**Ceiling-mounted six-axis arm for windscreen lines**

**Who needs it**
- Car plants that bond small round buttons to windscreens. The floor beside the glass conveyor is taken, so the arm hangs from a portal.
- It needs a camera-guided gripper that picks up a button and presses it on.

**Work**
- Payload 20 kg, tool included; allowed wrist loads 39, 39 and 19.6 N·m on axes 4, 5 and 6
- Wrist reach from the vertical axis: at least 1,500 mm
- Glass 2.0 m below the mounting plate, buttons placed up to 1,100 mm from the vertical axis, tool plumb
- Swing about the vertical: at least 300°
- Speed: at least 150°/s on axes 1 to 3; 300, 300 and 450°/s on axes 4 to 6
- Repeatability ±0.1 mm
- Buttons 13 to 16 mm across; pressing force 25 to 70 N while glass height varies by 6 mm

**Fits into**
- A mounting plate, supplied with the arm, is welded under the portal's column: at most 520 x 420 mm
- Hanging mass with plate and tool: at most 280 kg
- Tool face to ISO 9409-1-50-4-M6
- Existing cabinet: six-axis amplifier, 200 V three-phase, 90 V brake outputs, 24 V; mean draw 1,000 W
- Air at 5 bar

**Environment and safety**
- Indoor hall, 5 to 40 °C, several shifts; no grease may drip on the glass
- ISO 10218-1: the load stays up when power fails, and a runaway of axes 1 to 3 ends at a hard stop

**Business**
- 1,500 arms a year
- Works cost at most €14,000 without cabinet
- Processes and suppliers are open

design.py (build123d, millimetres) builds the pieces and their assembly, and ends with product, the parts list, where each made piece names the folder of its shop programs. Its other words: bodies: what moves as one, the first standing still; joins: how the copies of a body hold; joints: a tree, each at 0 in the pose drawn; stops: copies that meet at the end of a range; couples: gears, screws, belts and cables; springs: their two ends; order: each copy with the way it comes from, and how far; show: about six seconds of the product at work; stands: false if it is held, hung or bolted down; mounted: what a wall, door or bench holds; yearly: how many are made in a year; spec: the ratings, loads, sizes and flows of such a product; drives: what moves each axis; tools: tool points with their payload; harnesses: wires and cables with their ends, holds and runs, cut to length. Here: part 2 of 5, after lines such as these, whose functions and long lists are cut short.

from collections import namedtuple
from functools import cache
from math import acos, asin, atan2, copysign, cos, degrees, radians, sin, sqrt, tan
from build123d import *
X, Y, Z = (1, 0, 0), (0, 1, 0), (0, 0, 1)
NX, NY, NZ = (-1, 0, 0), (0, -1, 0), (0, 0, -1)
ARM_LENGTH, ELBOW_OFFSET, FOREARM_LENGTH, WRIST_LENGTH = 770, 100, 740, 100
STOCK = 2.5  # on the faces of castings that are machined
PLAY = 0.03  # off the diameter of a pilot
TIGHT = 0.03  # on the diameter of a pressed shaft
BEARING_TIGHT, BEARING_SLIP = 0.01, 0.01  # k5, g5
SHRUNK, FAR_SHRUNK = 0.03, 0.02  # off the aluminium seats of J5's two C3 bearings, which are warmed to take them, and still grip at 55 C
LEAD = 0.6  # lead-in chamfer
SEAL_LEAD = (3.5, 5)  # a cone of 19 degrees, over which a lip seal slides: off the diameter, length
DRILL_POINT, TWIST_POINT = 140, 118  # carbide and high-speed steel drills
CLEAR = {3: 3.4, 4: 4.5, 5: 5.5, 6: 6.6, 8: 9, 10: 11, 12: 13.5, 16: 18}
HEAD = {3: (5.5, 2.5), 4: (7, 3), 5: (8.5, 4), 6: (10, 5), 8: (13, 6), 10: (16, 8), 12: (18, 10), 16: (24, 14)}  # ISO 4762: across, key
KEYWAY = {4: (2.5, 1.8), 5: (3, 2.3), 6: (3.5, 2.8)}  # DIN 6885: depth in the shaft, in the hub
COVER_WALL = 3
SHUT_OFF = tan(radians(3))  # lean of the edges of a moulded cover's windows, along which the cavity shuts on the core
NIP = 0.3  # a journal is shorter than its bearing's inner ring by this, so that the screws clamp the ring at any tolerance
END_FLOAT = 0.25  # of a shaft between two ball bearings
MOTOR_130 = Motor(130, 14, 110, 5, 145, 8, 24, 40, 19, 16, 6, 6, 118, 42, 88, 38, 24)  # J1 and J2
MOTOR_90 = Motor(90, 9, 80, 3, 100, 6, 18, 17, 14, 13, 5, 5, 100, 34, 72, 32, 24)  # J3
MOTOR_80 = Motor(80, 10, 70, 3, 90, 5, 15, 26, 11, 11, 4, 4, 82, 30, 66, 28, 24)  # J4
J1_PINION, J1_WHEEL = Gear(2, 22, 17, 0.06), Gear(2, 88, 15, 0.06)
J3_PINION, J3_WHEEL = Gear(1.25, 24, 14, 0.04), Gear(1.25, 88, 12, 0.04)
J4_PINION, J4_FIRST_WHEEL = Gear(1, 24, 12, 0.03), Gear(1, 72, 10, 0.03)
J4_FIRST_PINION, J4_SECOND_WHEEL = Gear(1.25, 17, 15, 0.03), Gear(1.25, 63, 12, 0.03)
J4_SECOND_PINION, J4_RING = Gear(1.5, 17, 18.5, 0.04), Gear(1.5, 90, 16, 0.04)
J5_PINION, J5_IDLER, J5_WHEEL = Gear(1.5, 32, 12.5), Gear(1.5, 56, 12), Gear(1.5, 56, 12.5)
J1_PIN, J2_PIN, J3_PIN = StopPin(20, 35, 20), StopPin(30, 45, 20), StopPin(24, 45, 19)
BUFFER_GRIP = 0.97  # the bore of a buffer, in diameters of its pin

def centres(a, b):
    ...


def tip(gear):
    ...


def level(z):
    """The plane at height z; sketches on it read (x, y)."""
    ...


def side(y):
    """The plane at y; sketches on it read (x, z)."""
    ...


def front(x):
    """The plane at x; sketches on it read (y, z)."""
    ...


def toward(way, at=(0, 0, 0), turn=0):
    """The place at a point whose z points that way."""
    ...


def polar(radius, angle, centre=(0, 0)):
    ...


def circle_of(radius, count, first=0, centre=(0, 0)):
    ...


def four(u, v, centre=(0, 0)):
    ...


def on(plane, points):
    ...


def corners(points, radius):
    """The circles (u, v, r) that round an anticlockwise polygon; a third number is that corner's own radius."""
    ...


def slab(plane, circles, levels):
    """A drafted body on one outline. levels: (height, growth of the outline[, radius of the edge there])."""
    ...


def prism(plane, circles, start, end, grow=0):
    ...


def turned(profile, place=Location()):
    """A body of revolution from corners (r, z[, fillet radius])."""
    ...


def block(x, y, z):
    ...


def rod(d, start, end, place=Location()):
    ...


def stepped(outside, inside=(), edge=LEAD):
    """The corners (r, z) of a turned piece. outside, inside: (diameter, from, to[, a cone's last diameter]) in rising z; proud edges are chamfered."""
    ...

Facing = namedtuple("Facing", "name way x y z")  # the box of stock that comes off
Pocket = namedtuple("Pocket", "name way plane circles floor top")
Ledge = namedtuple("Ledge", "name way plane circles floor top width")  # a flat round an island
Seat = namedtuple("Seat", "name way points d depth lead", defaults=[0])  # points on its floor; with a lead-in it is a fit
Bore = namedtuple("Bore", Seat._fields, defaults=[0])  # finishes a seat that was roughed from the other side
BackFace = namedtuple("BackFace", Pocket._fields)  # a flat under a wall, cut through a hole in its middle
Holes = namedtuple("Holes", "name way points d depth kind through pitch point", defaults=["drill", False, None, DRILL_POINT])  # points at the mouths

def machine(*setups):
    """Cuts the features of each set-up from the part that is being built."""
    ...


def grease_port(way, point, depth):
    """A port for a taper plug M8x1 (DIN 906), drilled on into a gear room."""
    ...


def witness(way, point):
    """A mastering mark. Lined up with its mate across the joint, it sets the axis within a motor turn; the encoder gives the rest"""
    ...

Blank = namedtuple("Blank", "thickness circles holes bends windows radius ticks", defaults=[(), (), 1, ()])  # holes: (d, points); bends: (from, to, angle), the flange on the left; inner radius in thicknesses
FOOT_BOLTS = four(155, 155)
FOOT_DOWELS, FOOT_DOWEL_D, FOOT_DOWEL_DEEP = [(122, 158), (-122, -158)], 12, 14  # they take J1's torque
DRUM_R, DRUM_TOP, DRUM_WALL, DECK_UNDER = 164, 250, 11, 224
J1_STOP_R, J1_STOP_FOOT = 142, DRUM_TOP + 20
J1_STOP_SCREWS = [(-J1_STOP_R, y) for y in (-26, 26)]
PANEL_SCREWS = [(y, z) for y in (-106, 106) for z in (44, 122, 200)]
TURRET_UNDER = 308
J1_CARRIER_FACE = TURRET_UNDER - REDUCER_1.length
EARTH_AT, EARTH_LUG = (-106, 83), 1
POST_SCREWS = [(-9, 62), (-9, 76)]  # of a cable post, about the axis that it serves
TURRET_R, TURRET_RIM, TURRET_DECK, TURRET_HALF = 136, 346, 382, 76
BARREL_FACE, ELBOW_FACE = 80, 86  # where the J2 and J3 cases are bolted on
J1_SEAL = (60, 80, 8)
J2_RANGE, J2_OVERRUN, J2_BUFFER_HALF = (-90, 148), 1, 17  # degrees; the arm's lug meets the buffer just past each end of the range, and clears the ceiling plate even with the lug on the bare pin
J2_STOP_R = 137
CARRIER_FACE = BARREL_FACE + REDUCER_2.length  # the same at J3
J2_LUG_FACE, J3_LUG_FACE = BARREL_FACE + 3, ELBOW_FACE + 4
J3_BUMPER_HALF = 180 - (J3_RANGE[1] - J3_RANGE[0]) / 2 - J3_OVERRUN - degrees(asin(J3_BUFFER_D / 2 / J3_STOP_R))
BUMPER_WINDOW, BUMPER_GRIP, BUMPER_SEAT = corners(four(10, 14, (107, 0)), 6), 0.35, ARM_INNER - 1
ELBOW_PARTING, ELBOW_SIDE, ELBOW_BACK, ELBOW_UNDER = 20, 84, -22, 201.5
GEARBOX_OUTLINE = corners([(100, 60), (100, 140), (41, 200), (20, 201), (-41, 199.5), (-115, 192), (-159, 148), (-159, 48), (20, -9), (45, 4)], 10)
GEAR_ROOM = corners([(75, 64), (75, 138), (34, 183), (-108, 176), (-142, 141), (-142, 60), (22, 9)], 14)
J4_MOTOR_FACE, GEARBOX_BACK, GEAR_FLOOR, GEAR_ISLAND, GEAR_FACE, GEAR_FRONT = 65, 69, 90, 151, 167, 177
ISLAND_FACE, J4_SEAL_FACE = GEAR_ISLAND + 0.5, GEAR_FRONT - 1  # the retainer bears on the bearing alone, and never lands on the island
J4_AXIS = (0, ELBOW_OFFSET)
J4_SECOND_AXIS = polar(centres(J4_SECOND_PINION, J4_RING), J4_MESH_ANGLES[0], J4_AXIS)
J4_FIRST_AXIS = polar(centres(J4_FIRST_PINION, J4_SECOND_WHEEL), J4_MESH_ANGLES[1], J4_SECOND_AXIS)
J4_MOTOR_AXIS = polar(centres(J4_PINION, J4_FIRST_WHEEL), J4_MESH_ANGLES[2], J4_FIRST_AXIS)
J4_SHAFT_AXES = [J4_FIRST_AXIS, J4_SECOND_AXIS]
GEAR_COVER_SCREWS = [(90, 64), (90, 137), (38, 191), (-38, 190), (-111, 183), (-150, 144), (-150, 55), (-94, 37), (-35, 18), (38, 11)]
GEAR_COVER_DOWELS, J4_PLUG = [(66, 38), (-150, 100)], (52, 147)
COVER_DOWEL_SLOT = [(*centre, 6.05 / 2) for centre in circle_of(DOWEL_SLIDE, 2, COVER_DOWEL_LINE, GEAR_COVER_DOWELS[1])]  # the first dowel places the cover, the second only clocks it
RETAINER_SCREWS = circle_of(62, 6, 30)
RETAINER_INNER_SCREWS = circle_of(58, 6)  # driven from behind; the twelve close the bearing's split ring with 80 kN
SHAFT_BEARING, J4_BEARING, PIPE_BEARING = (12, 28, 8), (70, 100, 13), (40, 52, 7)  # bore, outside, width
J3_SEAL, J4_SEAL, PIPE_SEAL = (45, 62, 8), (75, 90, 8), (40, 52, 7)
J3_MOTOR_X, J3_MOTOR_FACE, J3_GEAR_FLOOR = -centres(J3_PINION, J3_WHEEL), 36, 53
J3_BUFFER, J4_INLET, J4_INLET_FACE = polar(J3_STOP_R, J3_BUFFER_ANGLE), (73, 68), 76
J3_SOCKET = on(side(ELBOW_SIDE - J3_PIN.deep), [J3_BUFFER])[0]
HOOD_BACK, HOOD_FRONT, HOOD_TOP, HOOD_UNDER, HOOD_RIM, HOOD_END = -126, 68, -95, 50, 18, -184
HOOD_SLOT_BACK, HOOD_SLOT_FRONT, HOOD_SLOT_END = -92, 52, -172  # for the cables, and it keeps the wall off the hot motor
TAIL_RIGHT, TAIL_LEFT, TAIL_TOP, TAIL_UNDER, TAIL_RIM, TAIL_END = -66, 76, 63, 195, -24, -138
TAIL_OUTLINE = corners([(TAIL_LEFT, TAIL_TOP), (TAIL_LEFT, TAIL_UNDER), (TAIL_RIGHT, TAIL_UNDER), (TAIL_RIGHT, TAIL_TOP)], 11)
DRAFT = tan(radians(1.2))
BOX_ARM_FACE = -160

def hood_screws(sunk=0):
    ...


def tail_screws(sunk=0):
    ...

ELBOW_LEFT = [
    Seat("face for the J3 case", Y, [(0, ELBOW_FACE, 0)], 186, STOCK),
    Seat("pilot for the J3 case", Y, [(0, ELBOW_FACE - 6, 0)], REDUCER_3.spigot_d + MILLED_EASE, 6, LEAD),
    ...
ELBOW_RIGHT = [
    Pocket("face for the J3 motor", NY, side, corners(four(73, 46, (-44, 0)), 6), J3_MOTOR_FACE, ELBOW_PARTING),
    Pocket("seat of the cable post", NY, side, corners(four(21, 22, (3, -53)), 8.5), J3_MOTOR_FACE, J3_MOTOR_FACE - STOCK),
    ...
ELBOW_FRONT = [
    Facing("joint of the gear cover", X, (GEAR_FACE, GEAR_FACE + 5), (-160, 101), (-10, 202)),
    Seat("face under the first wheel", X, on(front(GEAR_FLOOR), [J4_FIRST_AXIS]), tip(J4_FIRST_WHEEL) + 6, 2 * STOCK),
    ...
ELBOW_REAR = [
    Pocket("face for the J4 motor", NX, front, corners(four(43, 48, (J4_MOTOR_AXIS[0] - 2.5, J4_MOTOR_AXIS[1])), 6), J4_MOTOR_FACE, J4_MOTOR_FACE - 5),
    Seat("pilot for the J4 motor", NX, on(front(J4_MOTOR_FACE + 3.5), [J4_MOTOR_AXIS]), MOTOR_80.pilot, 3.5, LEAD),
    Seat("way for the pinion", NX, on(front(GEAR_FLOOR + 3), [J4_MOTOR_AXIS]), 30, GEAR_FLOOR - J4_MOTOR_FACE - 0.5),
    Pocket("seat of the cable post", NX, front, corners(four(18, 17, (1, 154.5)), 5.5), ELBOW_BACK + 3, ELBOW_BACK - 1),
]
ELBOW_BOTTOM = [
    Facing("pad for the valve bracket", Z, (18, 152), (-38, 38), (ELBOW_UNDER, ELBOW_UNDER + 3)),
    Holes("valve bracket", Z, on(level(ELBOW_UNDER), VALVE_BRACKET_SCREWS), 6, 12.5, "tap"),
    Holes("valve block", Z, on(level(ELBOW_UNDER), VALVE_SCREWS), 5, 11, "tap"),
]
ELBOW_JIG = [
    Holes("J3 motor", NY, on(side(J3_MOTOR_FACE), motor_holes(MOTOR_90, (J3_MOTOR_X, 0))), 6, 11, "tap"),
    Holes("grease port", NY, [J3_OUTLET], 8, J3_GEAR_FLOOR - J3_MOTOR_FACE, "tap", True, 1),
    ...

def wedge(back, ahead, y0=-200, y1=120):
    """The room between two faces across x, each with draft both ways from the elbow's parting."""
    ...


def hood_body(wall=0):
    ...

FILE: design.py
def tail_body(wall=0):
    rim, end = TAIL_RIM + 6 * bool(wall), TAIL_END + wall
    with BuildPart() as tail:
        add(slab(front, TAIL_OUTLINE, [(end, -wall - (TAIL_RIM - end) * DRAFT), (rim, -wall - (TAIL_RIM - rim) * DRAFT)]))
        split(bisect_by=Plane((TAIL_END, 0, 146), z_dir=(1, 0, -1)).offset(wall))
        fillet([e for e in tail.edges() if e.bounding_box().max.X < -70], 4.5 - wall)
    return tail.part


def elbow_recess():
    """Where the J3 motor sits, with the print of its core"""
    return slab(side, corners([(-115, -83), (58, -83), (58, 45), (-115, 45)], 12), [(-8, -0.8), (ELBOW_PARTING, 0), (J3_MOTOR_FACE - STOCK, -0.6, 3)])


def blended(a, b, radius):
    """Two bodies that stand on the elbow's parting, with a fillet where they meet."""
    joined = (a + b).solid()
    seam = [e for e in joined.edges() if e.bounding_box().max.Y > ELBOW_PARTING + 0.1 and all(body.shell().distance_to(e @ 0.5) < 0.001 for body in (a, b))]
    return joined.fillet(radius, seam)


@cache
def elbow_outside():
    trunk = corners([(ELBOW_SIDE, 56), (ELBOW_SIDE, 146), (38, 198), (20, 198.5), (-38, 197), (-68, 162), (-68, 56), (20, 54)], 12)
    flare = corners([(60, -200), (200, -200), (200, 114), (114, ELBOW_SIDE), (60, ELBOW_SIDE)], 20)
    plate = corners([(TAIL_LEFT, TAIL_TOP), (TAIL_LEFT, TAIL_UNDER), (20, TAIL_UNDER + 1.5), (TAIL_RIGHT, TAIL_UNDER - 0.5), (TAIL_RIGHT, TAIL_TOP)], 11)
    barrel = turned([(0, ELBOW_PARTING), (96, ELBOW_PARTING), (92, ELBOW_FACE + STOCK, 3), (0, ELBOW_FACE + STOCK)], toward(Y))
    hood_seat = slab(side, corners([(HOOD_BACK, HOOD_TOP), (HOOD_FRONT, HOOD_TOP), (HOOD_FRONT, 60), (HOOD_BACK, 60)], 12), [(ELBOW_PARTING, 0), (56, -1, 9)])
    web = slab(side, corners([(40, -62), (160, 0), (160, 50), (40, 50)], 16), [(ELBOW_PARTING, 0), (62, -1.5, 14)])  # from barrel to gearbox
    motor_pad = corners([(y, J4_MOTOR_AXIS[1] + z) for y, z in ((-50, -43), (-50, 43), (-170, 40.5), (-170, -40.5))], 3)
    hub = blended(blended(barrel, web, 10), hood_seat, 8)
    with BuildPart() as elbow:
        add(prism(front, GEARBOX_OUTLINE, 50, 180) & wedge(GEARBOX_BACK, GEAR_FACE + 4.8) & prism(level, flare, -100, 300))
        add(prism(front, GEARBOX_OUTLINE, 50, 180) & wedge(J4_MOTOR_FACE - 5, GEAR_FLOOR) & prism(front, motor_pad, 50, 180))
        add(prism(front, trunk, -40, 100) & wedge(ELBOW_BACK, 110))
        add(prism(front, plate, -40, 0) & wedge(ELBOW_BACK, ELBOW_BACK + 13))
        add(prism(front, corners([(36, 190), (36, 204), (20, 204.4), (-36, 203.3), (-36, 190)], 3), 0, 170) & wedge(20, 150))  # pad for the valve bracket
        add(slab(side, corners(four(38, 15, (122, 76)), 8), [(BOX_ARM_FACE - 2, 0), (-154, 1)]))  # pad for the box arm
        add(hub)
        add(turned([(0, 40), (28, 40), (26, ELBOW_SIDE, 8), (0, ELBOW_SIDE)], toward(Y, (J3_MOTOR_X, 0, 0))))
        add(slab(side, [(70, -10, 16), (*J3_BUFFER, 22), (79, 85, 5), (*J4_INLET, 16)], [(50, 5), (ELBOW_FACE + 1, 0, 3)]))  # flat from the J3 buffer to the nipple
        add(elbow_recess(), mode=Mode.SUBTRACT)
        for centre, u, v in (((40, -90.5), 10, 7), ((-80, -90.5), 10, 7), ((-122.5, -60), 7, 10)):
            add(slab(side, corners(four(u, v, centre), 2), [(0, -0.6), (ELBOW_PARTING + 0.5, 0)]) & hood_body(COVER_WALL + 0.05))
        for z, y0, y1 in ((133, ELBOW_PARTING, 80), (179, -70, ELBOW_PARTING)):
            levels = [(y, -abs(y - ELBOW_PARTING) * DRAFT) for y in (y0, y1)]
            add(slab(side, corners(four(14, 6.5, (ELBOW_BACK - 6, z)), 3), levels) & tail_body(COVER_WALL + 0.05))
    return elbow.part


@cache
def elbow_room():
    """The core of gear room and trunk, with its prints ahead, behind and on top"""
    trunk = corners([(42, 62), (56, 84), (74, 104), (74, 142), (34, 182), (-34, 182), (-59, 157), (-59, 63)], 8)
    with BuildPart() as room:
        add(slab(front, GEAR_ROOM, [(GEAR_FLOOR + 2, 0, 3), (GEAR_FACE + 35, 0)]))
        add(slab(front, trunk, [(ELBOW_BACK + 17, 0, 5), (GEAR_FLOOR - 20, 0, 5)]))
        add(rod(42, GEAR_FLOOR - 28, GEAR_FLOOR + 12, toward(X, (0, *J4_AXIS))))
        add(turned([(0, -8), (J3_PIN.d / 2 + 8, -8, 6), (J3_PIN.d / 2 + 8, J3_PIN.deep), (0, J3_PIN.deep)], toward(Y, J3_SOCKET)), mode=Mode.SUBTRACT)  # wall round the stop pin's socket
        add(prism(front, corners(four(32, 33, (-20, 99)), 10), ELBOW_BACK - 25, 10))
        add(prism(level, corners(four(30, 28, (30, -20)), 10), 34, 70))
    return room.part


@cache
def elbow_casting():
    return elbow_outside() - elbow_room()


def make_elbow_housing():
    with BuildPart() as elbow:
        add(elbow_casting())
        machine(ELBOW_LEFT, ELBOW_RIGHT, ELBOW_FRONT, ELBOW_REAR, ELBOW_BOTTOM, ELBOW_JIG)
    return elbow.part


def hood_gaps():
    """Its hollow, and the cable slot."""
    mouth = HOOD_RIM + 22
    flare = (mouth - HOOD_SLOT_END) * SHUT_OFF
    slot = [(HOOD_SLOT_BACK, HOOD_SLOT_END), (HOOD_SLOT_FRONT, HOOD_SLOT_END), (HOOD_SLOT_FRONT + flare, mouth), (HOOD_SLOT_BACK - flare, mouth)]
    return [hood_body(COVER_WALL), prism(level, corners(slot, 6), HOOD_UNDER - 10, HOOD_UNDER + 50)]


def tail_gaps():
    """Its hollow, and the cut that clears the J3 barrel."""
    edge = Plane((-75, ELBOW_PARTING - 2, 0), z_dir=(SHUT_OFF, 1, 0))
    return [tail_body(COVER_WALL), rod(196, 0, TAIL_LEFT + 50, toward(Y)).split(edge)]


HOOD_JIG, TAIL_JIG = ([Holes("screws", way, [at], CLEAR[4], COVER_WALL + 0.2, through=True) for at, way in screws] for screws in (hood_screws(), tail_screws()))


def make_j3_cover():
    with BuildPart() as cover:
        add(hood_body())
        for gap in hood_gaps():
            add(gap, mode=Mode.SUBTRACT)
        machine(HOOD_JIG)
    return cover.part


def make_tail_cover():
    with BuildPart() as cover:
        add(tail_body())
        add(tail_gaps(), mode=Mode.SUBTRACT)
        machine(TAIL_JIG)
    return cover.part


ISLAND = [(*J4_AXIS, 71), (*J4_PLUG, 8), (*J4_AXIS, 71), (*J4_SECOND_AXIS, 22), (*J4_FIRST_AXIS, 22)]  # carries the bearings behind the gear cover
J4_ABUTMENT = 80  # across the shoulders on both sides of the main bearing's inner ring
J4_BEARING_FLOOR, SHAFT_BEARING_FLOOR = GEAR_ISLAND + J4_BEARING[2], ISLAND_FACE + SHAFT_BEARING[2] + END_FLOAT
GEAR_COVER_FRONT = [
    Facing("front", X, (GEAR_FRONT, GEAR_FRONT + 2), (-160, 101), (-10, 202)),
    Seat("seat of the lip seal", X, on(front(J4_SEAL_FACE - J4_SEAL[2]), [J4_AXIS]), J4_SEAL[1], GEAR_FRONT - J4_SEAL_FACE + J4_SEAL[2], LEAD),
    Seat("way for the spindle's collar", X, on(front(J4_SEAL_FACE - J4_SEAL[2] - 5), [J4_AXIS]), J4_ABUTMENT + 6, 5),
    Seat("screw heads", X, on(front(GEAR_FRONT - 5), GEAR_COVER_SCREWS), 11, 5),
    Seat("heads of the retainer's screws", X, [(GEAR_FRONT - 8, y, ELBOW_OFFSET + z) for y, z in RETAINER_SCREWS], 12, 8),
    witness(X, (GEAR_FRONT, 58, ELBOW_OFFSET))._replace(point=DRILL_POINT),  # beside the forearm's vernier
]
GEAR_COVER_BACK = [
    Facing("island", NX, (GEAR_ISLAND - 2, ISLAND_FACE), (-105, 75), (25, 175)),
    Ledge("joint", NX, front, ISLAND, GEAR_FACE, GEAR_ISLAND, 68),
    Seat("seat of the forearm's bearing", NX, on(front(J4_BEARING_FLOOR), [J4_AXIS]), J4_BEARING[1], J4_BEARING_FLOOR - ISLAND_FACE, LEAD),
    Seat("seats of the shaft bearings", NX, on(front(SHAFT_BEARING_FLOOR), J4_SHAFT_AXES), SHAFT_BEARING[1] - 2 * BEARING_TIGHT, SHAFT_BEARING_FLOOR - ISLAND_FACE, LEAD),
    Seat("reliefs for their inner rings", NX, on(front(SHAFT_BEARING_FLOOR + 1), J4_SHAFT_AXES), 23, 1),
    Holes("screws", NX, on(front(GEAR_FACE), GEAR_COVER_SCREWS), CLEAR[6], 5, through=True),
    Holes("retainer screws", NX, [(GEAR_ISLAND, y, ELBOW_OFFSET + z) for y, z in RETAINER_SCREWS], CLEAR[6], GEAR_FRONT - 8 - GEAR_ISLAND, through=True),
    Holes("its inner screws", NX, [(ISLAND_FACE, y, ELBOW_OFFSET + z) for y, z in RETAINER_INNER_SCREWS], 6, 14, "tap"),
    Holes("first dowel", NX, on(front(GEAR_FACE), GEAR_COVER_DOWELS[:1]), 6.02, 6.5, "ream"),
    Pocket("slot for the second dowel", NX, front, COVER_DOWEL_SLOT, GEAR_FACE + 6.5, GEAR_FACE),
    Holes("grease plug", NX, on(front(GEAR_ISLAND), [J4_PLUG]), 10, GEAR_FRONT - GEAR_ISLAND, "tap", True, 1),
]


@cache
def gear_cover_casting():
    with BuildPart() as cover:
        add(slab(front, GEARBOX_OUTLINE, [(GEAR_FACE - 2, 0), (GEAR_FRONT - 2, -0.4), (GEAR_FRONT + 2, -3)]))
        add(slab(front, ISLAND, [(GEAR_ISLAND - 2, 1.5), (GEAR_FACE - 2, 2.2)]))
        add(turned([(0, 140), (43.5, 140), (40.5, GEAR_FACE - 2), (43.5, 185), (0, 185)], toward(X, (0, *J4_AXIS))), mode=Mode.SUBTRACT)
    return cover.part


def make_gear_cover():
    with BuildPart() as cover:
        add(gear_cover_casting())
        machine(GEAR_COVER_FRONT, GEAR_COVER_BACK)
    return cover.part


# ================================================================ forearm, along the J4 axis
FOREARM_ROOT, COLLAR_R, FOREARM_WALL, CROTCH = 178, 53, 7, 633
FOREARM_ROWS = [  # x, right side, left side, half height, fullness (2 is an ellipse)
    (186, -49, 49, 49, 2), (226, -48, 48, 48, 2), (266, -48, 48, 48, 2), (306, -48, 48, 48, 2), (342, -48, 48, 48, 2), (374, -48, 48, 48, 2), (404, -51, 50, 49, 2.2),
    (434, -58, 54, 52, 3), (466, -63, 57, 55, 4.4), (500, -65, 59, 57, 6), (540, -65, 60, 57, 7), (585, -65, 60, 57, 7), (CROTCH + 4, -65, 60, 57, 7)]
FORK_HALF, GEAR_CHEEK, CABLE_CHEEK = 42, 73, -73
FORK_GAP = corners(four(110, FORK_HALF, (CROTCH + 110, 0)), 9)
GEAR_CHEEK_OUTLINE = corners([(482, -24), (547, -59, 20), (778, -59, 26), (801, -22, 60), (801, 22, 60), (778, 59, 26), (570, 59, 20), (494, 14)], 10)
CABLE_CHEEK_OUTLINE = [(436, -27, 20), (FOREARM_LENGTH, 0, 43), (436, 27, 20)]
MOTOR_WINDOW, MOTOR_ROOM_END = corners(four(95, 35.5, (526, 0)), 5), 622
CABLE_ROOM = [(612, 0, 28), (FOREARM_LENGTH, 0, 35)]  # J6's leads lie coiled in its round end
SIDE_COVER_SCREWS = [(496, -20), (549, -51), (620, -52), (692, -52), (765, -52), (786, -32), (786, 32), (765, 52), (692, 52), (620, 52), (572, 52), (503, 8)]
CABLE_COVER_SCREWS = [(423, 0), (500, -41), (500, 41), (640, -37), (640, 37), (779, 0)]
J5_PLUG = (771, 0)
J5_OUTLET = (596, 65, 59.4)  # for spent grease
J5_AXIS, J5_MESH_ANGLE = (FOREARM_LENGTH, 0), 176.5
J5_IDLER_AXIS = polar(centres(J5_WHEEL, J5_IDLER), 180, J5_AXIS)
J5_PINION_AXIS = polar(centres(J5_IDLER, J5_PINION), J5_MESH_ANGLE, J5_IDLER_AXIS)
J5_GEAR_ROOM = [(*J5_PINION_AXIS, 37), (*J5_IDLER_AXIS, 45), (*J5_AXIS, 45), (*J5_IDLER_AXIS, 45)]
J5_BEARING, J5_SEAL, IDLER_BEARING = (50, 72, 12), (50, 62, 5), (40, 65, 10)
J5_SHOULDER = FORK_HALF + J5_SEAL[2]
J5_GEAR_FLOOR, CABLE_FLOOR = J5_SHOULDER + J5_BEARING[2], -52
FAR_BEARING, SNAP_RING = 44, 5  # the trunnion's bearing: its inner face from the middle plane, and its snap ring from that face
HYPOID_SEAT, HYPOID_PILOT, HYPOID_SCREWS, HYPOID_HEADS = 44, 44, four(20, 21), J5_GEAR_FLOOR - 6.5
STUD_PILOT, STUD_SUNK, HUB_SCREWS = 14, 10, circle_of(13, 6, 30)
MESH_SLIDE = 0.25  # idler stud and gearbox slide so far each way in their slots: each is pushed into mesh, and then screwed fast
VERNIER_AT, VERNIER_SCREWS = (185, 0), [(0, -13), (0, 13)]


def mesh_slot(name, axis, d, floor):
    return Pocket(name, Y, side, [(axis[0] + s * MESH_SLIDE, axis[1], d / 2) for s in (-1, 1)], floor, J5_GEAR_FLOOR)


def about(centre, points):
    return [(centre[0] + u, centre[1] + v) for u, v in points]


FOREARM_LEFT = [
    Facing("joint of the side cover", Y, (475, 805), (GEAR_CHEEK, GEAR_CHEEK + STOCK), (-62, 62)),
    Facing("pad for the vernier", Y, (176, 194), (COLLAR_R + 0.5, COLLAR_R + STOCK), (-22, 22)),
    Pocket("gear room", Y, side, J5_GEAR_ROOM, J5_GEAR_FLOOR, GEAR_CHEEK),
]
FOREARM_RIGHT = [
    Facing("joint of the cable cover", NY, (412, 788), (CABLE_CHEEK - STOCK, CABLE_CHEEK), (-50, 50)),
    Pocket("cable room", NY, side, CABLE_ROOM, CABLE_FLOOR, CABLE_CHEEK),
    Seat("face for the snap ring", NY, on(side(-FAR_BEARING - SNAP_RING), [J5_AXIS]), 60, -CABLE_FLOOR - FAR_BEARING - SNAP_RING),
    Seat("far seat, under size", NY, on(side(4 - FORK_HALF), [J5_AXIS]), PIPE_BEARING[1] - 0.4, FAR_BEARING + SNAP_RING - FORK_HALF + 4, 0.5),
]
FOREARM_FORK = [[Pocket("inside of the fork", way, level, FORK_GAP, -0.5 * way[2], 62 * way[2])] for way in (Z, NZ)]
FOREARM_SEATS = [  # all that J5's gears and bearings stand on is cut in one clamping
    Seat("seat of the J5 bearing", Y, on(side(J5_SHOULDER), [J5_AXIS]), J5_BEARING[1] - SHRUNK, J5_BEARING[2], LEAD),
    Seat("seat of the lip seal", Y, on(side(FORK_HALF - 1), [J5_AXIS]), J5_SEAL[1], J5_SEAL[2] + 1, LEAD),
    Bore("far seat", Y, on(side(CABLE_FLOOR), [J5_AXIS]), PIPE_BEARING[1] - FAR_SHRUNK, -CABLE_FLOOR - FORK_HALF),
    mesh_slot("slot for the gearbox's pilot", J5_PINION_AXIS, HYPOID_PILOT, HYPOID_SEAT - 4),
    Seat("heads of its screws", Y, on(side(HYPOID_HEADS), about(J5_PINION_AXIS, HYPOID_SCREWS)), 11, J5_GEAR_FLOOR - HYPOID_HEADS),
    mesh_slot("slot for the idler stud", J5_IDLER_AXIS, STUD_PILOT, J5_GEAR_FLOOR - STUD_SUNK - 0.5),
    BackFace("seat of the gearbox", Y, side, corners(four(29.5, 31.5, J5_PINION_AXIS), 20.5), HYPOID_SEAT - 5, HYPOID_SEAT),
]
SPINDLE_SCREWS, SPINDLE_DOWEL, SPINDLE_SPIGOT, J4_BORE = circle_of(27, 8, 22.5), (27, 0), 42, 34
BUSH_D, BUSH_SHOULDER, BUSH_COLLAR, BUSH_LENGTH = 38, FOREARM_ROOT + 6.5, 2, 21
FOREARM_END = [
    Seat("end face", NX, [(FOREARM_ROOT, 0, 0)], 2 * COLLAR_R + 4, 4),
    Seat("pilot for the spindle", NX, [(BUSH_SHOULDER, 0, 0)], SPINDLE_SPIGOT, BUSH_SHOULDER - FOREARM_ROOT, LEAD),
    Seat("seat of the cable bush", NX, [(BUSH_SHOULDER + BUSH_LENGTH, 0, 0)], BUSH_D, BUSH_LENGTH),
]
WIRE_CLIP_SCREW = (650, CABLE_FLOOR, 6)
FOREARM_JIG = [
    Holes("spindle screws", NX, on(front(FOREARM_ROOT), SPINDLE_SCREWS), 6, 17.5, "tap"),
    Holes("dowel", NX, on(front(FOREARM_ROOT), [SPINDLE_DOWEL]), 6, 10, "ream"),
    *grease_port(Z, J5_OUTLET, 24),
    Holes("gearbox", Y, on(side(HYPOID_HEADS), about(J5_PINION_AXIS, HYPOID_SCREWS)), CLEAR[6], HYPOID_HEADS - HYPOID_SEAT, through=True),
    Holes("idler stud", Y, on(side(J5_GEAR_FLOOR), about(J5_IDLER_AXIS, HUB_SCREWS)), 6, 11, "tap"),
    Holes("side cover", Y, on(side(GEAR_CHEEK), SIDE_COVER_SCREWS), 4, 9.5, "tap"),
    Holes("cable cover", NY, on(side(CABLE_CHEEK), CABLE_COVER_SCREWS), 4, 9, "tap"),
    Holes("wire clip", NY, [WIRE_CLIP_SCREW], 4, 10, "tap", True),
    Holes("vernier", Y, on(side(COLLAR_R + 0.5), about(VERNIER_AT, VERNIER_SCREWS)), 3, 7.5, "tap"),
]


def forearm_section(x, right, left, high, fullness, wall=0):
    """One row as a wire; both halves lean in from y = 0 by the draft."""
    halves = []
    for wide, way in ((left - wall, 1), (right + wall, -1)):
        points = []
        for k in range(17):
            c, s = cos(radians(k * 11.25)), abs(sin(radians(k * 11.25)))
            r = (abs(c) ** fullness + s ** fullness) ** (-1 / fullness)
            points.append(Vector(x, wide * r * s, way * (high - wall - abs(wide) * r * s * DRAFT) * r * c))
        halves.append(Edge.make_spline(points, [Vector(0, way, -way * DRAFT) * 10, Vector(0, -way, -way * DRAFT) * 10], parameters=list(range(17)), scale=False))
    return Wire(halves)


@cache
def forearm_outside():
    with BuildPart() as forearm:
        add(Solid.make_loft([forearm_section(*row) for row in FOREARM_ROWS]))
        add(turned([(0, FOREARM_ROOT - 4), (COLLAR_R, FOREARM_ROOT - 1.5), (COLLAR_R, 191, 3), (44, 200), (0, 200)], toward(X)))
        add(slab(side, GEAR_CHEEK_OUTLINE, [(0, 1.5), (GEAR_CHEEK + STOCK, 0)]))
        add(slab(side, CABLE_CHEEK_OUTLINE, [(CABLE_CHEEK - STOCK, 0), (0, 1.6)]))
        add(slab(side, corners(four(5.5, 20, VERNIER_AT), 2), [(40, 0.4), (COLLAR_R + STOCK, 0)]))
        add(slab(side, J5_GEAR_ROOM, [(J5_GEAR_FLOOR + STOCK, -3, 3), (GEAR_CHEEK + 10, -2)]), mode=Mode.SUBTRACT)
        add(slab(side, CABLE_ROOM, [(CABLE_CHEEK - 7, -2), (CABLE_FLOOR - STOCK, -3, 3)]), mode=Mode.SUBTRACT)
    return forearm.part


def fork_gap():
    return prism(level, FORK_GAP, -80, 80, -STOCK)


@cache
def forearm_room():
    """The core of tube and motor room, with prints through the root and the cable cheek"""
    with BuildPart() as room:
        add(Solid.make_loft([forearm_section(*row, FOREARM_WALL) for row in FOREARM_ROWS]))
        add(block((202, MOTOR_ROOM_END), (-80, HYPOID_SEAT - STOCK), (-80, 80)), mode=Mode.INTERSECT)
        add(rod(J4_BORE, FOREARM_ROOT - 35, 210, toward(X)))
        add(slab(side, MOTOR_WINDOW, [(-100, -0.6), (CABLE_CHEEK - STOCK, 0), (-20, 0)]))
    return room.part


@cache
def forearm_casting():
    return forearm_outside() - fork_gap() - forearm_room()


def make_forearm():
    with BuildPart() as forearm:
        add(forearm_casting())
        machine(FOREARM_LEFT, FOREARM_RIGHT, *FOREARM_FORK, FOREARM_SEATS, FOREARM_END, FOREARM_JIG)
    return forearm.part


# ================================================================ wrist body, about the J5 axis, with x along J6
WRIST_BACK, WRIST_FACE, TRUNNION_FACE, WHEEL_FACE, WHEEL_WALL = -95, 42, 37.5, 38.5, 12
TRUNNION_SCREWS, TRUNNION_BORE, TRUNNION_CLIP = circle_of(15.5, 4, 45), 22, (-15.5, 0)
J5_WHEEL_HUB, J5_WHEEL_PILOT, SPIGOT, J5_WHEEL_CIRCLE = 46, 22, 4, circle_of(18, 10)
J5_WHEEL_DOWELS = J5_WHEEL_CIRCLE[::5]
J5_WHEEL_SCREWS = [point for point in J5_WHEEL_CIRCLE if point not in J5_WHEEL_DOWELS]
J6_CASE_SCREWS = [polar(38.5, quarter + step) for quarter in (0, 90, 180, 270) for step in (-22, 22)]
J6_PILOT = 68
WRIST_MOUTH = [
    Facing("joint of the reducer", X, (WRIST_FACE, WRIST_FACE + 2), (-42, 42), (-47, 47)),
    Seat("pilot for the reducer", X, [(WRIST_FACE - 4.5, 0, 0)], J6_PILOT, 4.5, 0.4),
    Holes("its screws", X, on(front(WRIST_FACE), J6_CASE_SCREWS), 4, 11, "tap"),
]
WRIST_LEFT = [
    Seat("seat of the J5 wheel", Y, [(0, WHEEL_FACE, 0)], J5_WHEEL_HUB + 2, STOCK),
    Seat("its pilot, under size", Y, [(0, WHEEL_FACE - WHEEL_WALL, 0)], J5_WHEEL_PILOT - 0.4, WHEEL_WALL, LEAD),
    Holes("its screws", Y, on(side(WHEEL_FACE), J5_WHEEL_SCREWS), 6, 13.5, "tap", True),
    Holes("dowels", Y, on(side(WHEEL_FACE), J5_WHEEL_DOWELS), 6, 10, "ream", True),
]
WRIST_RIGHT = [
    Seat("seat of the trunnion", NY, [(0, -TRUNNION_FACE, 0)], PIPE_BEARING[0] + PLAY, 3.5),
    Seat("way for the wires", NY, [(0, -TRUNNION_FACE + 9, 0)], TRUNNION_BORE + 0.5, 9),
    Bore("pilot of the J5 wheel", NY, [(0, WHEEL_FACE, 0)], J5_WHEEL_PILOT, WHEEL_WALL),  # in line with the trunnion's seat
    Holes("its screws", NY, on(side(-TRUNNION_FACE), TRUNNION_SCREWS), 4, 9, "tap", True),
]
WRIST_JIG = [witness(NZ, (0, 30, -45.4))]  # beside the scale on the gear cheek


def wrist_outside():
    return slab(front, corners(four(40.8, 46), 9), [(WRIST_BACK, -2.5, 4), (WRIST_FACE + 2, 0)])


def wrist_room():
    """With a groove from the mouth to the trunnion, in which the motor's leads travel, and two ribs that give the J5 wheel's screws 10 to 11 of thread"""
    half = [(31, 9, 6), (26.5, 13.5, 2), (26.5, 32), (-31, 32)]  # each rib lies along a cut corner of the motor, and ends behind its flange
    ribs_end = (24, -0.4)
    with BuildPart() as room:
        add(slab(front, corners(half + [(y, -z, *r) for y, z, *r in half[::-1]], 7), [(WRIST_BACK + 8, -2.6, 3), ribs_end]))
        add(slab(front, corners(four(31, 32), 7), [ribs_end, (WRIST_FACE + 2, 0)]))
        add(slab(front, corners(four(5, 5.5, (-30, 0)), 3), [(-4, -0.9), (WRIST_FACE + 2, 0)]))
    return room.part


def make_wrist_body():
    with BuildPart() as wrist:
        add(wrist_outside())
        add(wrist_room(), mode=Mode.SUBTRACT)
        machine(WRIST_MOUTH, WRIST_LEFT, WRIST_RIGHT, WRIST_JIG)
    return wrist.part


# ================================================================ gears and turned pieces, each along its own z
Round = namedtuple("Round", "outside inside", defaults=[()])  # steps (diameter, from, to)
PRESSURE_ANGLE = 20


def cut_teeth(gear, start=0):
    """Involute gaps; a tooth stands on +x."""
    pitch = gear.module * gear.teeth / 2
    base, root, top = pitch * cos(radians(PRESSURE_ANGLE)), pitch - 1.25 * gear.module, pitch + 1.1 * gear.module

    def flank(r):
        roll = [degrees(tan(a) - a) for a in (acos(min(base / r, 1)), radians(PRESSURE_ANGLE))]
        return polar(r, 90 / gear.teeth + degrees(gear.thin / (2 * pitch)) + roll[0] - roll[1])
    foot = max(base, root)
    curve = [flank(foot + (top - foot) * part) for part in (0, 0.12, 0.35, 0.65, 1)]
    with BuildSketch() as gap:
        with BuildLine():
            ThreePointArc(*curve[:3])
            ThreePointArc(*curve[2:])
            Line(flank(top), (top + gear.module, 0))
            Polyline(*[flank(foot)] * (foot > root), flank(root), (flank(root)[0], 0))
            mirror(about=Plane.XZ)
        make_face()
    cutter = Solid.extrude(gap.face(), (0, 0, gear.width))
    add([Pos(0, 0, start) * Rot(0, 0, 360 * (k + 0.5) / gear.teeth) * cutter for k in range(gear.teeth)], mode=Mode.SUBTRACT)


def cut_keyway(bore, key, start, end):
    add(block((0, bore / 2 + KEYWAY[key][1]), (-key / 2, key / 2), (start, end)), mode=Mode.SUBTRACT)


def key_seat(d, key, middle, length):
    ends = [(0, middle + s * (length - key) / 2, key / 2) for s in (-1, 1)]
    return Pocket("key seat", X, front, ends, d / 2 - KEYWAY[key][0], d / 2)


def plain_gear(gear, bore):
    return Round([(tip(gear), 0, gear.width)], [(bore, 0, gear.width)])


def turned_piece(shape, *setups, gear=None, start=0, key=0):
    with BuildPart() as piece:
        add(turned(stepped(*shape)))
        if gear:
            cut_teeth(gear, start)
        if key:
            cut_keyway(shape.inside[0][0], key, 0, gear.width)
        machine(*setups)
    return piece.part


J4_WHEEL_SEAT, SHAFT_KEY, SHAFT_KEY_LENGTH = 16, 5, 10
KEYED_GEARS = {  # teeth, bore, key
    "J1 pinion": (J1_PINION, MOTOR_130.seat, MOTOR_130.key),
    "J3 pinion": (J3_PINION, MOTOR_90.seat, MOTOR_90.key),
    "J4 pinion": (J4_PINION, MOTOR_80.seat, MOTOR_80.key),
    "J4 first wheel": (J4_FIRST_WHEEL, J4_WHEEL_SEAT, SHAFT_KEY),
    "J4 second wheel": (J4_SECOND_WHEEL, J4_WHEEL_SEAT, SHAFT_KEY),
}


def make_keyed_gear(name):
    gear, bore, key = KEYED_GEARS[name]
    return turned_piece(plain_gear(gear, bore), gear=gear, key=key)


def bolt_circle(points, screw, floor, top, bottom=0):
    """Counterbored holes for socket screws, from +z."""
    return [Seat("screw heads", Z, on(level(floor), points), HEAD[screw][0] + 1, top - floor), Holes("screws", Z, on(level(floor), points), CLEAR[screw], floor - bottom, through=True)]


CentreGear = namedtuple("CentreGear", "gear bore screws screw web flange stand")  # stand: from the reducer's mounting face
J1_CENTRE = CentreGear(J1_WHEEL, 72, circle_of(44, 6), 6, 8, 104, 18)
J3_CENTRE = CentreGear(J3_WHEEL, 54, circle_of(34.5, 6), 5, 6, 80, 20)
GEAR_STAND = 1  # of J5's gears, off the floor of their room
J5_FLANGED = CentreGear(J5_PINION, 12, HUB_SCREWS, 6, 6, 36, J5_GEAR_FLOOR + GEAR_STAND - HYPOID_SEAT)

def centre_gear_holes(centre):
    return bolt_circle(centre.screws, centre.screw, centre.web, centre.gear.width)


def make_centre_gear(centre):
    return turned_piece(plain_gear(centre.gear, centre.bore), centre_gear_holes(centre), gear=centre.gear)


PIPE_COLLAR, PIPE_SEAT, PIPE_WALL = 4, 22, 3


def cable_pipe(d, length):
    track_end = length - SEAL_LEAD[1]
    return Round([(d + 8, 0, PIPE_COLLAR), (d + 2 + 2 * TIGHT, PIPE_COLLAR, PIPE_SEAT), (d, PIPE_SEAT, track_end), (d, track_end, length, d - SEAL_LEAD[0])], [(d - 2 * PIPE_WALL, 0, length)])


RING_BACK, J4_PIPE_END = 119, GEAR_FLOOR - 22
J4_PIPE_SEAT = 28  # in the ring gear, which carries the pipe as the journal of J4's rear bearing
J1_PIPE = cable_pipe(J1_SEAL[0], TURRET_DECK - J1_CARRIER_FACE)
J3_PIPE = cable_pipe(J3_SEAL[0], CARRIER_FACE - J3_MOTOR_FACE - 1)
J4_PIPE_D, J4_PIPE_LENGTH = PIPE_BEARING[0] - BEARING_SLIP, RING_BACK + J4_PIPE_SEAT - J4_PIPE_END
J4_PIPE = Round([(PIPE_BEARING[0] - SEAL_LEAD[0], 0, SEAL_LEAD[1], J4_PIPE_D), (J4_PIPE_D, SEAL_LEAD[1], J4_PIPE_LENGTH)], [(J4_BORE, 0, J4_PIPE_LENGTH)])
# Flared at both ends, it keeps the twisting harness off the cast edge of the forearm's root; the spindle's spigot shuts its collar in.
BUSH_BORE = 28
CABLE_BUSH = Round([(SPINDLE_SPIGOT - 0.5, -BUSH_COLLAR, 0), (BUSH_D + 0.15, 0, BUSH_LENGTH)], [(J4_BORE, -BUSH_COLLAR, 4, BUSH_BORE), (BUSH_BORE, 4, 10), (BUSH_BORE, 10, BUSH_LENGTH, J4_BORE - 1)])


def make_pipe(shape):
    return turned_piece(shape)


SHAFT_START = GEAR_FLOOR - SHAFT_BEARING[2]
PinionShaft = namedtuple("PinionShaft", "pinion wheel shoulder")  # shoulder: where the wheel stops against the teeth
J4_FIRST, J4_SECOND = PinionShaft(J4_FIRST_PINION, J4_FIRST_WHEEL, 20), PinionShaft(J4_SECOND_PINION, J4_SECOND_WHEEL, 35)  # the second wheel runs 2 clear of motor pinion and ring gear


def pinion_shaft(shaft):
    """Its rear bearing is pressed on at the bench; its front journal slides into the bearing in the gear cover."""
    (journal, _, width), neck_end, teeth_end = SHAFT_BEARING, ISLAND_FACE - SHAFT_START, shaft.shoulder + shaft.pinion.width
    return Round([(journal + BEARING_TIGHT, 0, width), (J4_WHEEL_SEAT + TIGHT, width, shaft.shoulder), (tip(shaft.pinion), shaft.shoulder, teeth_end),
                  (J4_WHEEL_SEAT, teeth_end, neck_end), (journal - BEARING_SLIP, neck_end, neck_end + width)])


def shaft_key_seat(shaft):
    return [key_seat(J4_WHEEL_SEAT, SHAFT_KEY, shaft.shoulder - 6, SHAFT_KEY_LENGTH)._replace(top=J4_WHEEL_SEAT / 2 + 0.2)]


def make_pinion_shaft(shaft):
    return turned_piece(pinion_shaft(shaft), shaft_key_seat(shaft), gear=shaft.pinion, start=shaft.shoulder)


RING_HUB, RING_BORE, RING_SPIGOT = GEAR_ISLAND - RING_BACK, PIPE_BEARING[0] - 0.05, SPINDLE_SPIGOT - BEARING_SLIP
RING_GEAR = Round([(tip(J4_RING), 0, J4_RING.width), (J4_ABUTMENT, J4_RING.width, RING_HUB), (RING_SPIGOT, RING_HUB, RING_HUB + SPIGOT)], [(RING_BORE, 0, J4_PIPE_SEAT), (J4_BORE, J4_PIPE_SEAT, RING_HUB + SPIGOT)])
RING_GEAR_HOLES = [Holes("screws", NZ, on(level(0), SPINDLE_SCREWS), CLEAR[6], RING_HUB, through=True), Holes("dowel", NZ, on(level(0), [SPINDLE_DOWEL]), 6.02, RING_HUB, "ream", True)]
SPINDLE_LENGTH = FOREARM_ROOT - GEAR_ISLAND
SPINDLE_TRACK = (J4_BEARING[2] + 3, SPINDLE_LENGTH - SEAL_LEAD[1])
SPINDLE = Round(
    [(J4_BEARING[0], NIP, J4_BEARING[2]), (J4_ABUTMENT, J4_BEARING[2], SPINDLE_TRACK[0]), (J4_SEAL[0], *SPINDLE_TRACK),
     (J4_SEAL[0], SPINDLE_TRACK[1], SPINDLE_LENGTH, J4_SEAL[0] - SEAL_LEAD[0]), (SPINDLE_SPIGOT - PLAY, SPINDLE_LENGTH, SPINDLE_LENGTH + SPIGOT)],
    [(SPINDLE_SPIGOT, NIP, SPIGOT + 0.5), (J4_BORE, SPIGOT + 0.5, SPINDLE_LENGTH + SPIGOT)])
SPINDLE_HOLES = [holes._replace(depth=SPINDLE_LENGTH) for holes in RING_GEAR_HOLES]
RETAINER_THICK, RETAINER_WEB = 14, 7.5
RETAINER = Round([(136, 0, RETAINER_THICK)], [(90, 0, RETAINER_THICK)])
RETAINER_HOLES = [*bolt_circle(RETAINER_INNER_SCREWS, 6, RETAINER_WEB, RETAINER_THICK), Holes("outer screws", Z, on(level(RETAINER_THICK), RETAINER_SCREWS), 6, RETAINER_THICK, "tap", True)]


def make_ring_gear():
    return turned_piece(RING_GEAR, RING_GEAR_HOLES, gear=J4_RING)


def make_spindle():
    return turned_piece(SPINDLE, SPINDLE_HOLES)


def make_retainer():
    return turned_piece(RETAINER, RETAINER_HOLES)


J5_JOURNAL, J5_JOURNAL_D, END_CAP = J5_GEAR_FLOOR - WHEEL_FACE, J5_BEARING[0] + BEARING_TIGHT, (47, 4)
J5_TEETH_START = J5_JOURNAL + GEAR_STAND
J5_WEB, J5_WHEEL_END = J5_JOURNAL + 3.5, J5_TEETH_START + J5_WHEEL.width
J5_WHEEL_BLANK = Round(
    [(J5_WHEEL_PILOT - PLAY, -SPIGOT, 0), (J5_WHEEL_HUB, 0, SEAL_LEAD[1], J5_JOURNAL_D), (J5_JOURNAL_D, SEAL_LEAD[1], J5_JOURNAL), (56, J5_JOURNAL, J5_TEETH_START), (tip(J5_WHEEL), J5_TEETH_START, J5_WHEEL_END)],
    [(14, -SPIGOT, J5_WEB), (END_CAP[0], J5_WEB, J5_WHEEL_END)])
J5_WHEEL_HOLES = [Holes("screws", NZ, on(level(0), J5_WHEEL_SCREWS), CLEAR[6], J5_WEB, through=True), Holes("dowels", NZ, on(level(0), J5_WHEEL_DOWELS), 6.02, J5_WEB, "ream", True)]
TRUNNION_SHIM = 0.5  # picked at assembly, to take the end play out of J5
TRUNNION_JOURNAL = FAR_BEARING + PIPE_BEARING[2] + TRUNNION_SHIM - TRUNNION_FACE
TRUNNION_END = TRUNNION_JOURNAL + 3
TRUNNION = Round([(PIPE_BEARING[0], 0, TRUNNION_JOURNAL), (43, TRUNNION_JOURNAL, TRUNNION_END)], [(TRUNNION_BORE, 0, TRUNNION_END)])
TRUNNION_HOLES = [Holes("screws", Z, on(level(TRUNNION_END), TRUNNION_SCREWS), CLEAR[4], TRUNNION_END, through=True), Holes("wire clip", Z, on(level(TRUNNION_END), [TRUNNION_CLIP]), 4, 9, "tap")]
IDLER_SEAT = IDLER_BEARING[1] - 2 * BEARING_TIGHT  # N6, as the outer ring turns under its load
IDLER_BLANK = Round([(tip(J5_IDLER), 0, J5_IDLER.width)], [(IDLER_SEAT, 0, IDLER_BEARING[2]), (58, IDLER_BEARING[2], J5_IDLER.width)])
STUD_COLLAR, STUD_END, STUD_WEB = GEAR_STAND + IDLER_BEARING[2], GEAR_CHEEK - J5_GEAR_FLOOR, 6.5
# The stud stands clear of the floor, so all of its screws' 40 kN close the bearing's split ring between collar and shim.
IDLER_STUD = Round([(STUD_PILOT - BEARING_SLIP, -STUD_SUNK, NIP), (IDLER_BEARING[0] - BEARING_SLIP, NIP, STUD_COLLAR), (47, STUD_COLLAR, STUD_END)])
IDLER_STUD_HOLES = bolt_circle(HUB_SCREWS, 6, STUD_WEB, STUD_END, NIP)


def stop_pin(pin):
    return Round([(1.002 * pin.d, 0, pin.deep + pin.proud)])  # u6


def make_j5_wheel():
    return turned_piece(J5_WHEEL_BLANK, J5_WHEEL_HOLES, gear=J5_WHEEL, start=J5_TEETH_START)


def make_trunnion():
    return turned_piece(TRUNNION, TRUNNION_HOLES)


def make_idler():
    return turned_piece(IDLER_BLANK, gear=J5_IDLER)


def make_idler_stud():
    return turned_piece(IDLER_STUD, IDLER_STUD_HOLES)


@cache
def make_stop_pin(pin):
    return turned_piece(stop_pin(pin))


# ================================================================ tool flange (ISO 9409-1-50-4-M6) and tool; z = 0 is the flange's face
FLANGE_D, FLANGE_RECESS, FLANGE_THICK, FLANGE_SPIGOT = 63, 31.5, 10, 38
FLANGE_BOLTS, FLANGE_DOWEL, FLANGE_SCREWS = circle_of(25, 4, 45), (25, 0), circle_of(25, 8, 22.5)
FLANGE_EASE = 0.1  # off the spigot, so that it enters the reducer's hub together with the dowel
TOOL_FLANGE = Round([(FLANGE_SPIGOT - FLANGE_EASE, -FLANGE_THICK - 3, -FLANGE_THICK), (FLANGE_D, -FLANGE_THICK, 0)], [(20, -FLANGE_THICK - 3, -6), (FLANGE_RECESS, -6, 0)])
TOOL_FLANGE_HOLES = [
    *bolt_circle(FLANGE_SCREWS, 4, -4.5, 0, -FLANGE_THICK),
    Holes("tool screws", Z, on(level(0), FLANGE_BOLTS), 6, FLANGE_THICK, "tap", True),
    Holes("tool dowel", Z, on(level(0), [FLANGE_DOWEL]), 6, FLANGE_THICK, "ream", True),
]
TOOL_FLANGE_JIG = [witness(X, (FLANGE_D / 2, 0, 2.5 - FLANGE_THICK))]
ADAPTER_THICK, COLUMN_FLANGE, COLUMN_END, FOOT_PLATE_END = 24, 34, 182, 194
COLUMN_BACK, COLUMN_FRONT, COLUMN_HALF, COLUMN_EARS = -28, 22, 22, 40
COLUMN_SCREWS, FOOT_PLATE_SCREWS = four(12, 32, (-3, 0)), [(10, -11), (10, 11), (-18, 0)]
TOOL_ADAPTER = Round([(FLANGE_RECESS - PLAY, -5, 0), (90, 0, 8), (94, 8, 16), (90, 16, ADAPTER_THICK)], [(20, -5, ADAPTER_THICK)])
ADAPTER_HOLES = [
    *bolt_circle(FLANGE_BOLTS, 6, 11, ADAPTER_THICK),
    Holes("column", Z, on(level(ADAPTER_THICK), COLUMN_SCREWS), 6, 16.5, "tap"),
    Holes("dowel", Z, on(level(ADAPTER_THICK), [FLANGE_DOWEL]), 6.02, ADAPTER_THICK, "ream", True),
]
CAMERA_BACK, CAMERA_X, CAMERA_TOP, CAMERA_END, CAMERA_HALF, LIGHT_BACK, LIGHT_TOP = 57, 71.5, 54, 110, 22.5, 40, 150
CAMERA_MOUNT_SCREWS, CAMERA_SCREWS = [(0, 47), (0, 117)], [(-13, 88), (13, 88)]
LIGHT_MOUNT_SCREWS, LIGHT_SCREWS = [(-12, 138), (12, 138)], [(-12, 168), (12, 168)]
GRIPPER_X, GRIPPER_TOP, GRIPPER_END, JAW_END, FINGER_END = -28, 262, 312, 322, 350
COMPLIANCE_SCREWS, GRIPPER_SCREWS = [(GRIPPER_X - 9, -11), (GRIPPER_X - 9, 11)], [(GRIPPER_X - 24, 0), (GRIPPER_X + 24, 0)]
TOOL_VALVE_SCREWS = [(-60, -14), (-60, 14)]
JAW_GAP, JAW_STROKE, FINGER_SCREWS = 4, 4, [(15, 0), (22, 0)]
VEE_APEX, VEE_DEEP = (6.5, 0), 2.5  # the vees centre a button of 12 to 18, and their floors press it on
COMPLIANCE_STROKE, COMPLIANCE_END, RAM_COLLAR, COMPLIANCE_SPRING = 8, 244, (216, 222), (198, 246)
FENCE_SCREWS = [(48, 60), (48, 104)]


def make_tool_flange():
    return turned_piece(TOOL_FLANGE, TOOL_FLANGE_HOLES, TOOL_FLANGE_JIG)


def make_tool_adapter():
    return turned_piece(TOOL_ADAPTER, ADAPTER_HOLES)


def sunk(way, plane, face, points, screw, web, thick):
    """Counterbored holes through a block from its face; web is left under the heads."""
    floor = plane(face - (thick - web) * sum(way))
    return [Seat("screw heads", way, on(floor, points), HEAD[screw][0] + 1.5, thick - web), Holes("screws", way, on(floor, points), CLEAR[screw], web, through=True)]


Milled = namedtuple("Milled", "x y z setups")
TOOL_COLUMN = Milled((COLUMN_BACK, COLUMN_FRONT), (-COLUMN_EARS, COLUMN_EARS), (ADAPTER_THICK, COLUMN_END), [
    *[[Pocket("flank", way, side, corners(four(36, 80, (-3, COLUMN_FLANGE + 80)), 9), way[1] * COLUMN_HALF, way[1] * COLUMN_EARS),
       Pocket("lightening slot", way, side, [(-3, 112, 11), (-3, 152, 11)], way[1] * (COLUMN_HALF - 8), way[1] * COLUMN_HALF)] for way in (Y, NY)],
    [Holes("mounts", X, on(front(COLUMN_FRONT), CAMERA_MOUNT_SCREWS + LIGHT_MOUNT_SCREWS), 5, 12, "tap"), Holes("dimple", X, [(COLUMN_FRONT, 0, COLUMN_FLANGE)], 10, 1)],
    [Holes("ears", NZ, on(level(ADAPTER_THICK), COLUMN_SCREWS), CLEAR[6], COLUMN_FLANGE - ADAPTER_THICK, through=True)],
    [Holes("foot plate", Z, on(level(COLUMN_END), FOOT_PLATE_SCREWS), 5, 12, "tap")]])
CAMERA_MOUNT = Milled((COLUMN_FRONT, CAMERA_BACK), (-CAMERA_HALF, CAMERA_HALF), (40, 124), [
    sunk(X, front, CAMERA_BACK, CAMERA_MOUNT_SCREWS, 5, 10, CAMERA_BACK - COLUMN_FRONT),
    sunk(NX, front, COLUMN_FRONT, CAMERA_SCREWS, 4, 14, CAMERA_BACK - COLUMN_FRONT),
    [Holes("fence", Y, on(side(CAMERA_HALF), FENCE_SCREWS), 3, 7.5, "tap")]])
LIGHT_MOUNT = Milled((COLUMN_FRONT, LIGHT_BACK), (-20, 20), (128, COLUMN_END), [
    sunk(X, front, LIGHT_BACK, LIGHT_MOUNT_SCREWS, 5, 10, LIGHT_BACK - COLUMN_FRONT),
    sunk(NX, front, COLUMN_FRONT, LIGHT_SCREWS, 4, 6, LIGHT_BACK - COLUMN_FRONT)])
FOOT_PLATE = Milled((-74, COLUMN_FRONT), (-27.5, 27.5), (COLUMN_END, FOOT_PLATE_END), [
    [*sunk(Z, level, FOOT_PLATE_END, FOOT_PLATE_SCREWS, 5, 6, 12),
     Holes("compliance unit", Z, on(level(FOOT_PLATE_END), COMPLIANCE_SCREWS), CLEAR[5], 12, through=True),
     Holes("valve", Z, on(level(FOOT_PLATE_END), TOOL_VALVE_SCREWS), 4, 12, "tap", True)]])
FINGER = Milled((JAW_GAP, 26), (-6, 6), (JAW_END, FINGER_END), [
    [Pocket("step", Z, level, corners(four(13, 13, (23, 0)), 6), JAW_END + 6, FINGER_END),
     Pocket("vee", Z, level, corners([VEE_APEX, polar(10, 120, VEE_APEX), (-4, 0), polar(10, -120, VEE_APEX)], 2), FINGER_END - VEE_DEEP, FINGER_END),
     Holes("screws", Z, on(level(JAW_END + 6), FINGER_SCREWS), CLEAR[3], 6, through=True)]])
# The turret's pin meets the J1 stop at 172 degrees each way. Its post bears the drive's peak torque, and takes up a runaway by bending
J1_STOP = Milled((-J1_STOP_R - 16, 16 - J1_STOP_R), (-38, 38), (DRUM_TOP, TURRET_UNDER - 3), [
    [Holes("screws", NZ, on(level(DRUM_TOP), J1_STOP_SCREWS), CLEAR[12], J1_STOP_FOOT - DRUM_TOP + 1, through=True)],
    *[[Pocket("flanks of the post", way, front, corners(four(20, 24, (y, J1_STOP_FOOT + 24)), 5.5), -J1_STOP_R - 0.5 * way[0], 16 * way[0] - J1_STOP_R) for y in (-30, 30)] for way in (X, NX)]])


def make_milled(piece):
    with BuildPart() as part:
        add(block(piece.x, piece.y, piece.z))
        machine(*piece.setups)
    return part.part


# ================================================================ plates and brackets, each in its own flat
def strip(half, start, end, radius=4):
    """A strip along y."""
    return corners([(half, start), (half, end), (-half, end), (-half, start)], radius)


def across(half, y, angle, way=1):
    """A bend across such a strip, whose flange lies toward +y, or toward -y."""
    return (-way * half, y), (way * half, y), angle


CEILING_PLATE = Blank(15, corners(four(228, 186), 8), [])
CEILING_PLATE_JIG = [Holes("foot bolts", Z, on(level(CEILING_PLATE.thickness), FOOT_BOLTS), CLEAR[16], CEILING_PLATE.thickness, through=True),
                     Holes("foot dowels", Z, on(level(CEILING_PLATE.thickness), FOOT_DOWELS), FOOT_DOWEL_D, CEILING_PLATE.thickness, "ream", True)]
SOCKETS, BATTERY_AT, AIR_INLET = [(40, 88), (40, 160)], (-58, 142), (-42, 66)
SOCKET_HALVES, BATTERY_SCREWS = (46.5, 36.5), [(0, -43), (0, 43)]  # heavy-duty housings, sizes 16B and 10B


def socket_screws(half):
    return four(half + 5, 16)


PANEL = Blank(4, corners(four(114, 92, (0, 122)), 6), [(CLEAR[5], PANEL_SCREWS), (CLEAR[6], [EARTH_AT]), (14.5, [AIR_INLET])], (),
              [*(corners(four(half - 3.5, 17.5, at), 3) for at, half in zip(SOCKETS, SOCKET_HALVES)), corners(four(37.5, 37.5, BATTERY_AT), 8)])
PANEL_TAPS = [p for at, half in zip(SOCKETS, SOCKET_HALVES) for p in about(at, socket_screws(half))] + about(BATTERY_AT, BATTERY_SCREWS)
PANEL_JIG = [Holes("housings", Z, on(level(PANEL.thickness), PANEL_TAPS), 4, PANEL.thickness, "tap", True)]
CABLE_POST = Blank(4, corners([(-18, 54), (52, 54), (52, -10), (72, -10), (72, 84), (-18, 84)], 4), [(CLEAR[5], POST_SCREWS)], [((10, 84), (10, 54), 90)],
                   [[(60, y, 2), (64, y, 2)] for y in (2, 14, 26)])  # with slots for a tie
TALL_POST = CABLE_POST._replace(circles=corners([(-18, 54), (132, 54), (132, 33), (152, 33), (152, 84), (-18, 84)], 4),
                                windows=[[(140, y, 2), (144, y, 2)] for y in (40, 64)])  # it leaves the harness 0.37 m along J3 to twist in
POST_FLAGS = (55.5, 55.5, 55.5, 135.5)  # height of the middle of each post's flag
J2_BUFFER = Blank(20, corners([polar(113, -J2_BUFFER_HALF), polar(160, -J2_BUFFER_HALF), (166, 0, 60), polar(160, J2_BUFFER_HALF), polar(113, J2_BUFFER_HALF), (114, 0, 90)], 3),
                  [(BUFFER_GRIP * J2_PIN.d, [(J2_STOP_R, 0)])])  # its hollow side lies along the J2 case, which keeps it from turning
J3_BUMPER = Blank(BUMPER_SEAT - J3_LUG_FACE, corners([polar(91, -J3_BUMPER_HALF), polar(122, -J3_BUMPER_HALF), (133, 0, 110), polar(122, J3_BUMPER_HALF), polar(91, J3_BUMPER_HALF), (99, 0, 85)], 3),
                  [], windows=[[(u, v, r - BUMPER_GRIP) for u, v, r in BUMPER_WINDOW]])
VERNIER = Blank(2, corners(four(5.5, 20), 2), [(CLEAR[3], VERNIER_SCREWS)], ticks=[((-5, v), (4 if v == 0 else 0, v)) for v in (-6, -3, 0, 3, 6)])
CAMERA_FENCE = Blank(2, corners(four(12, 29, (48, 82)), 2), [(CLEAR[3], FENCE_SCREWS)])  # it sets the camera square
GUARD_HALF, GUARD_BENDS, GUARD_FLAP, GUARD_FLARE, SADDLE_OUT, SADDLE_SPAN = 43, (237, 541), 60, 23, 48, 33
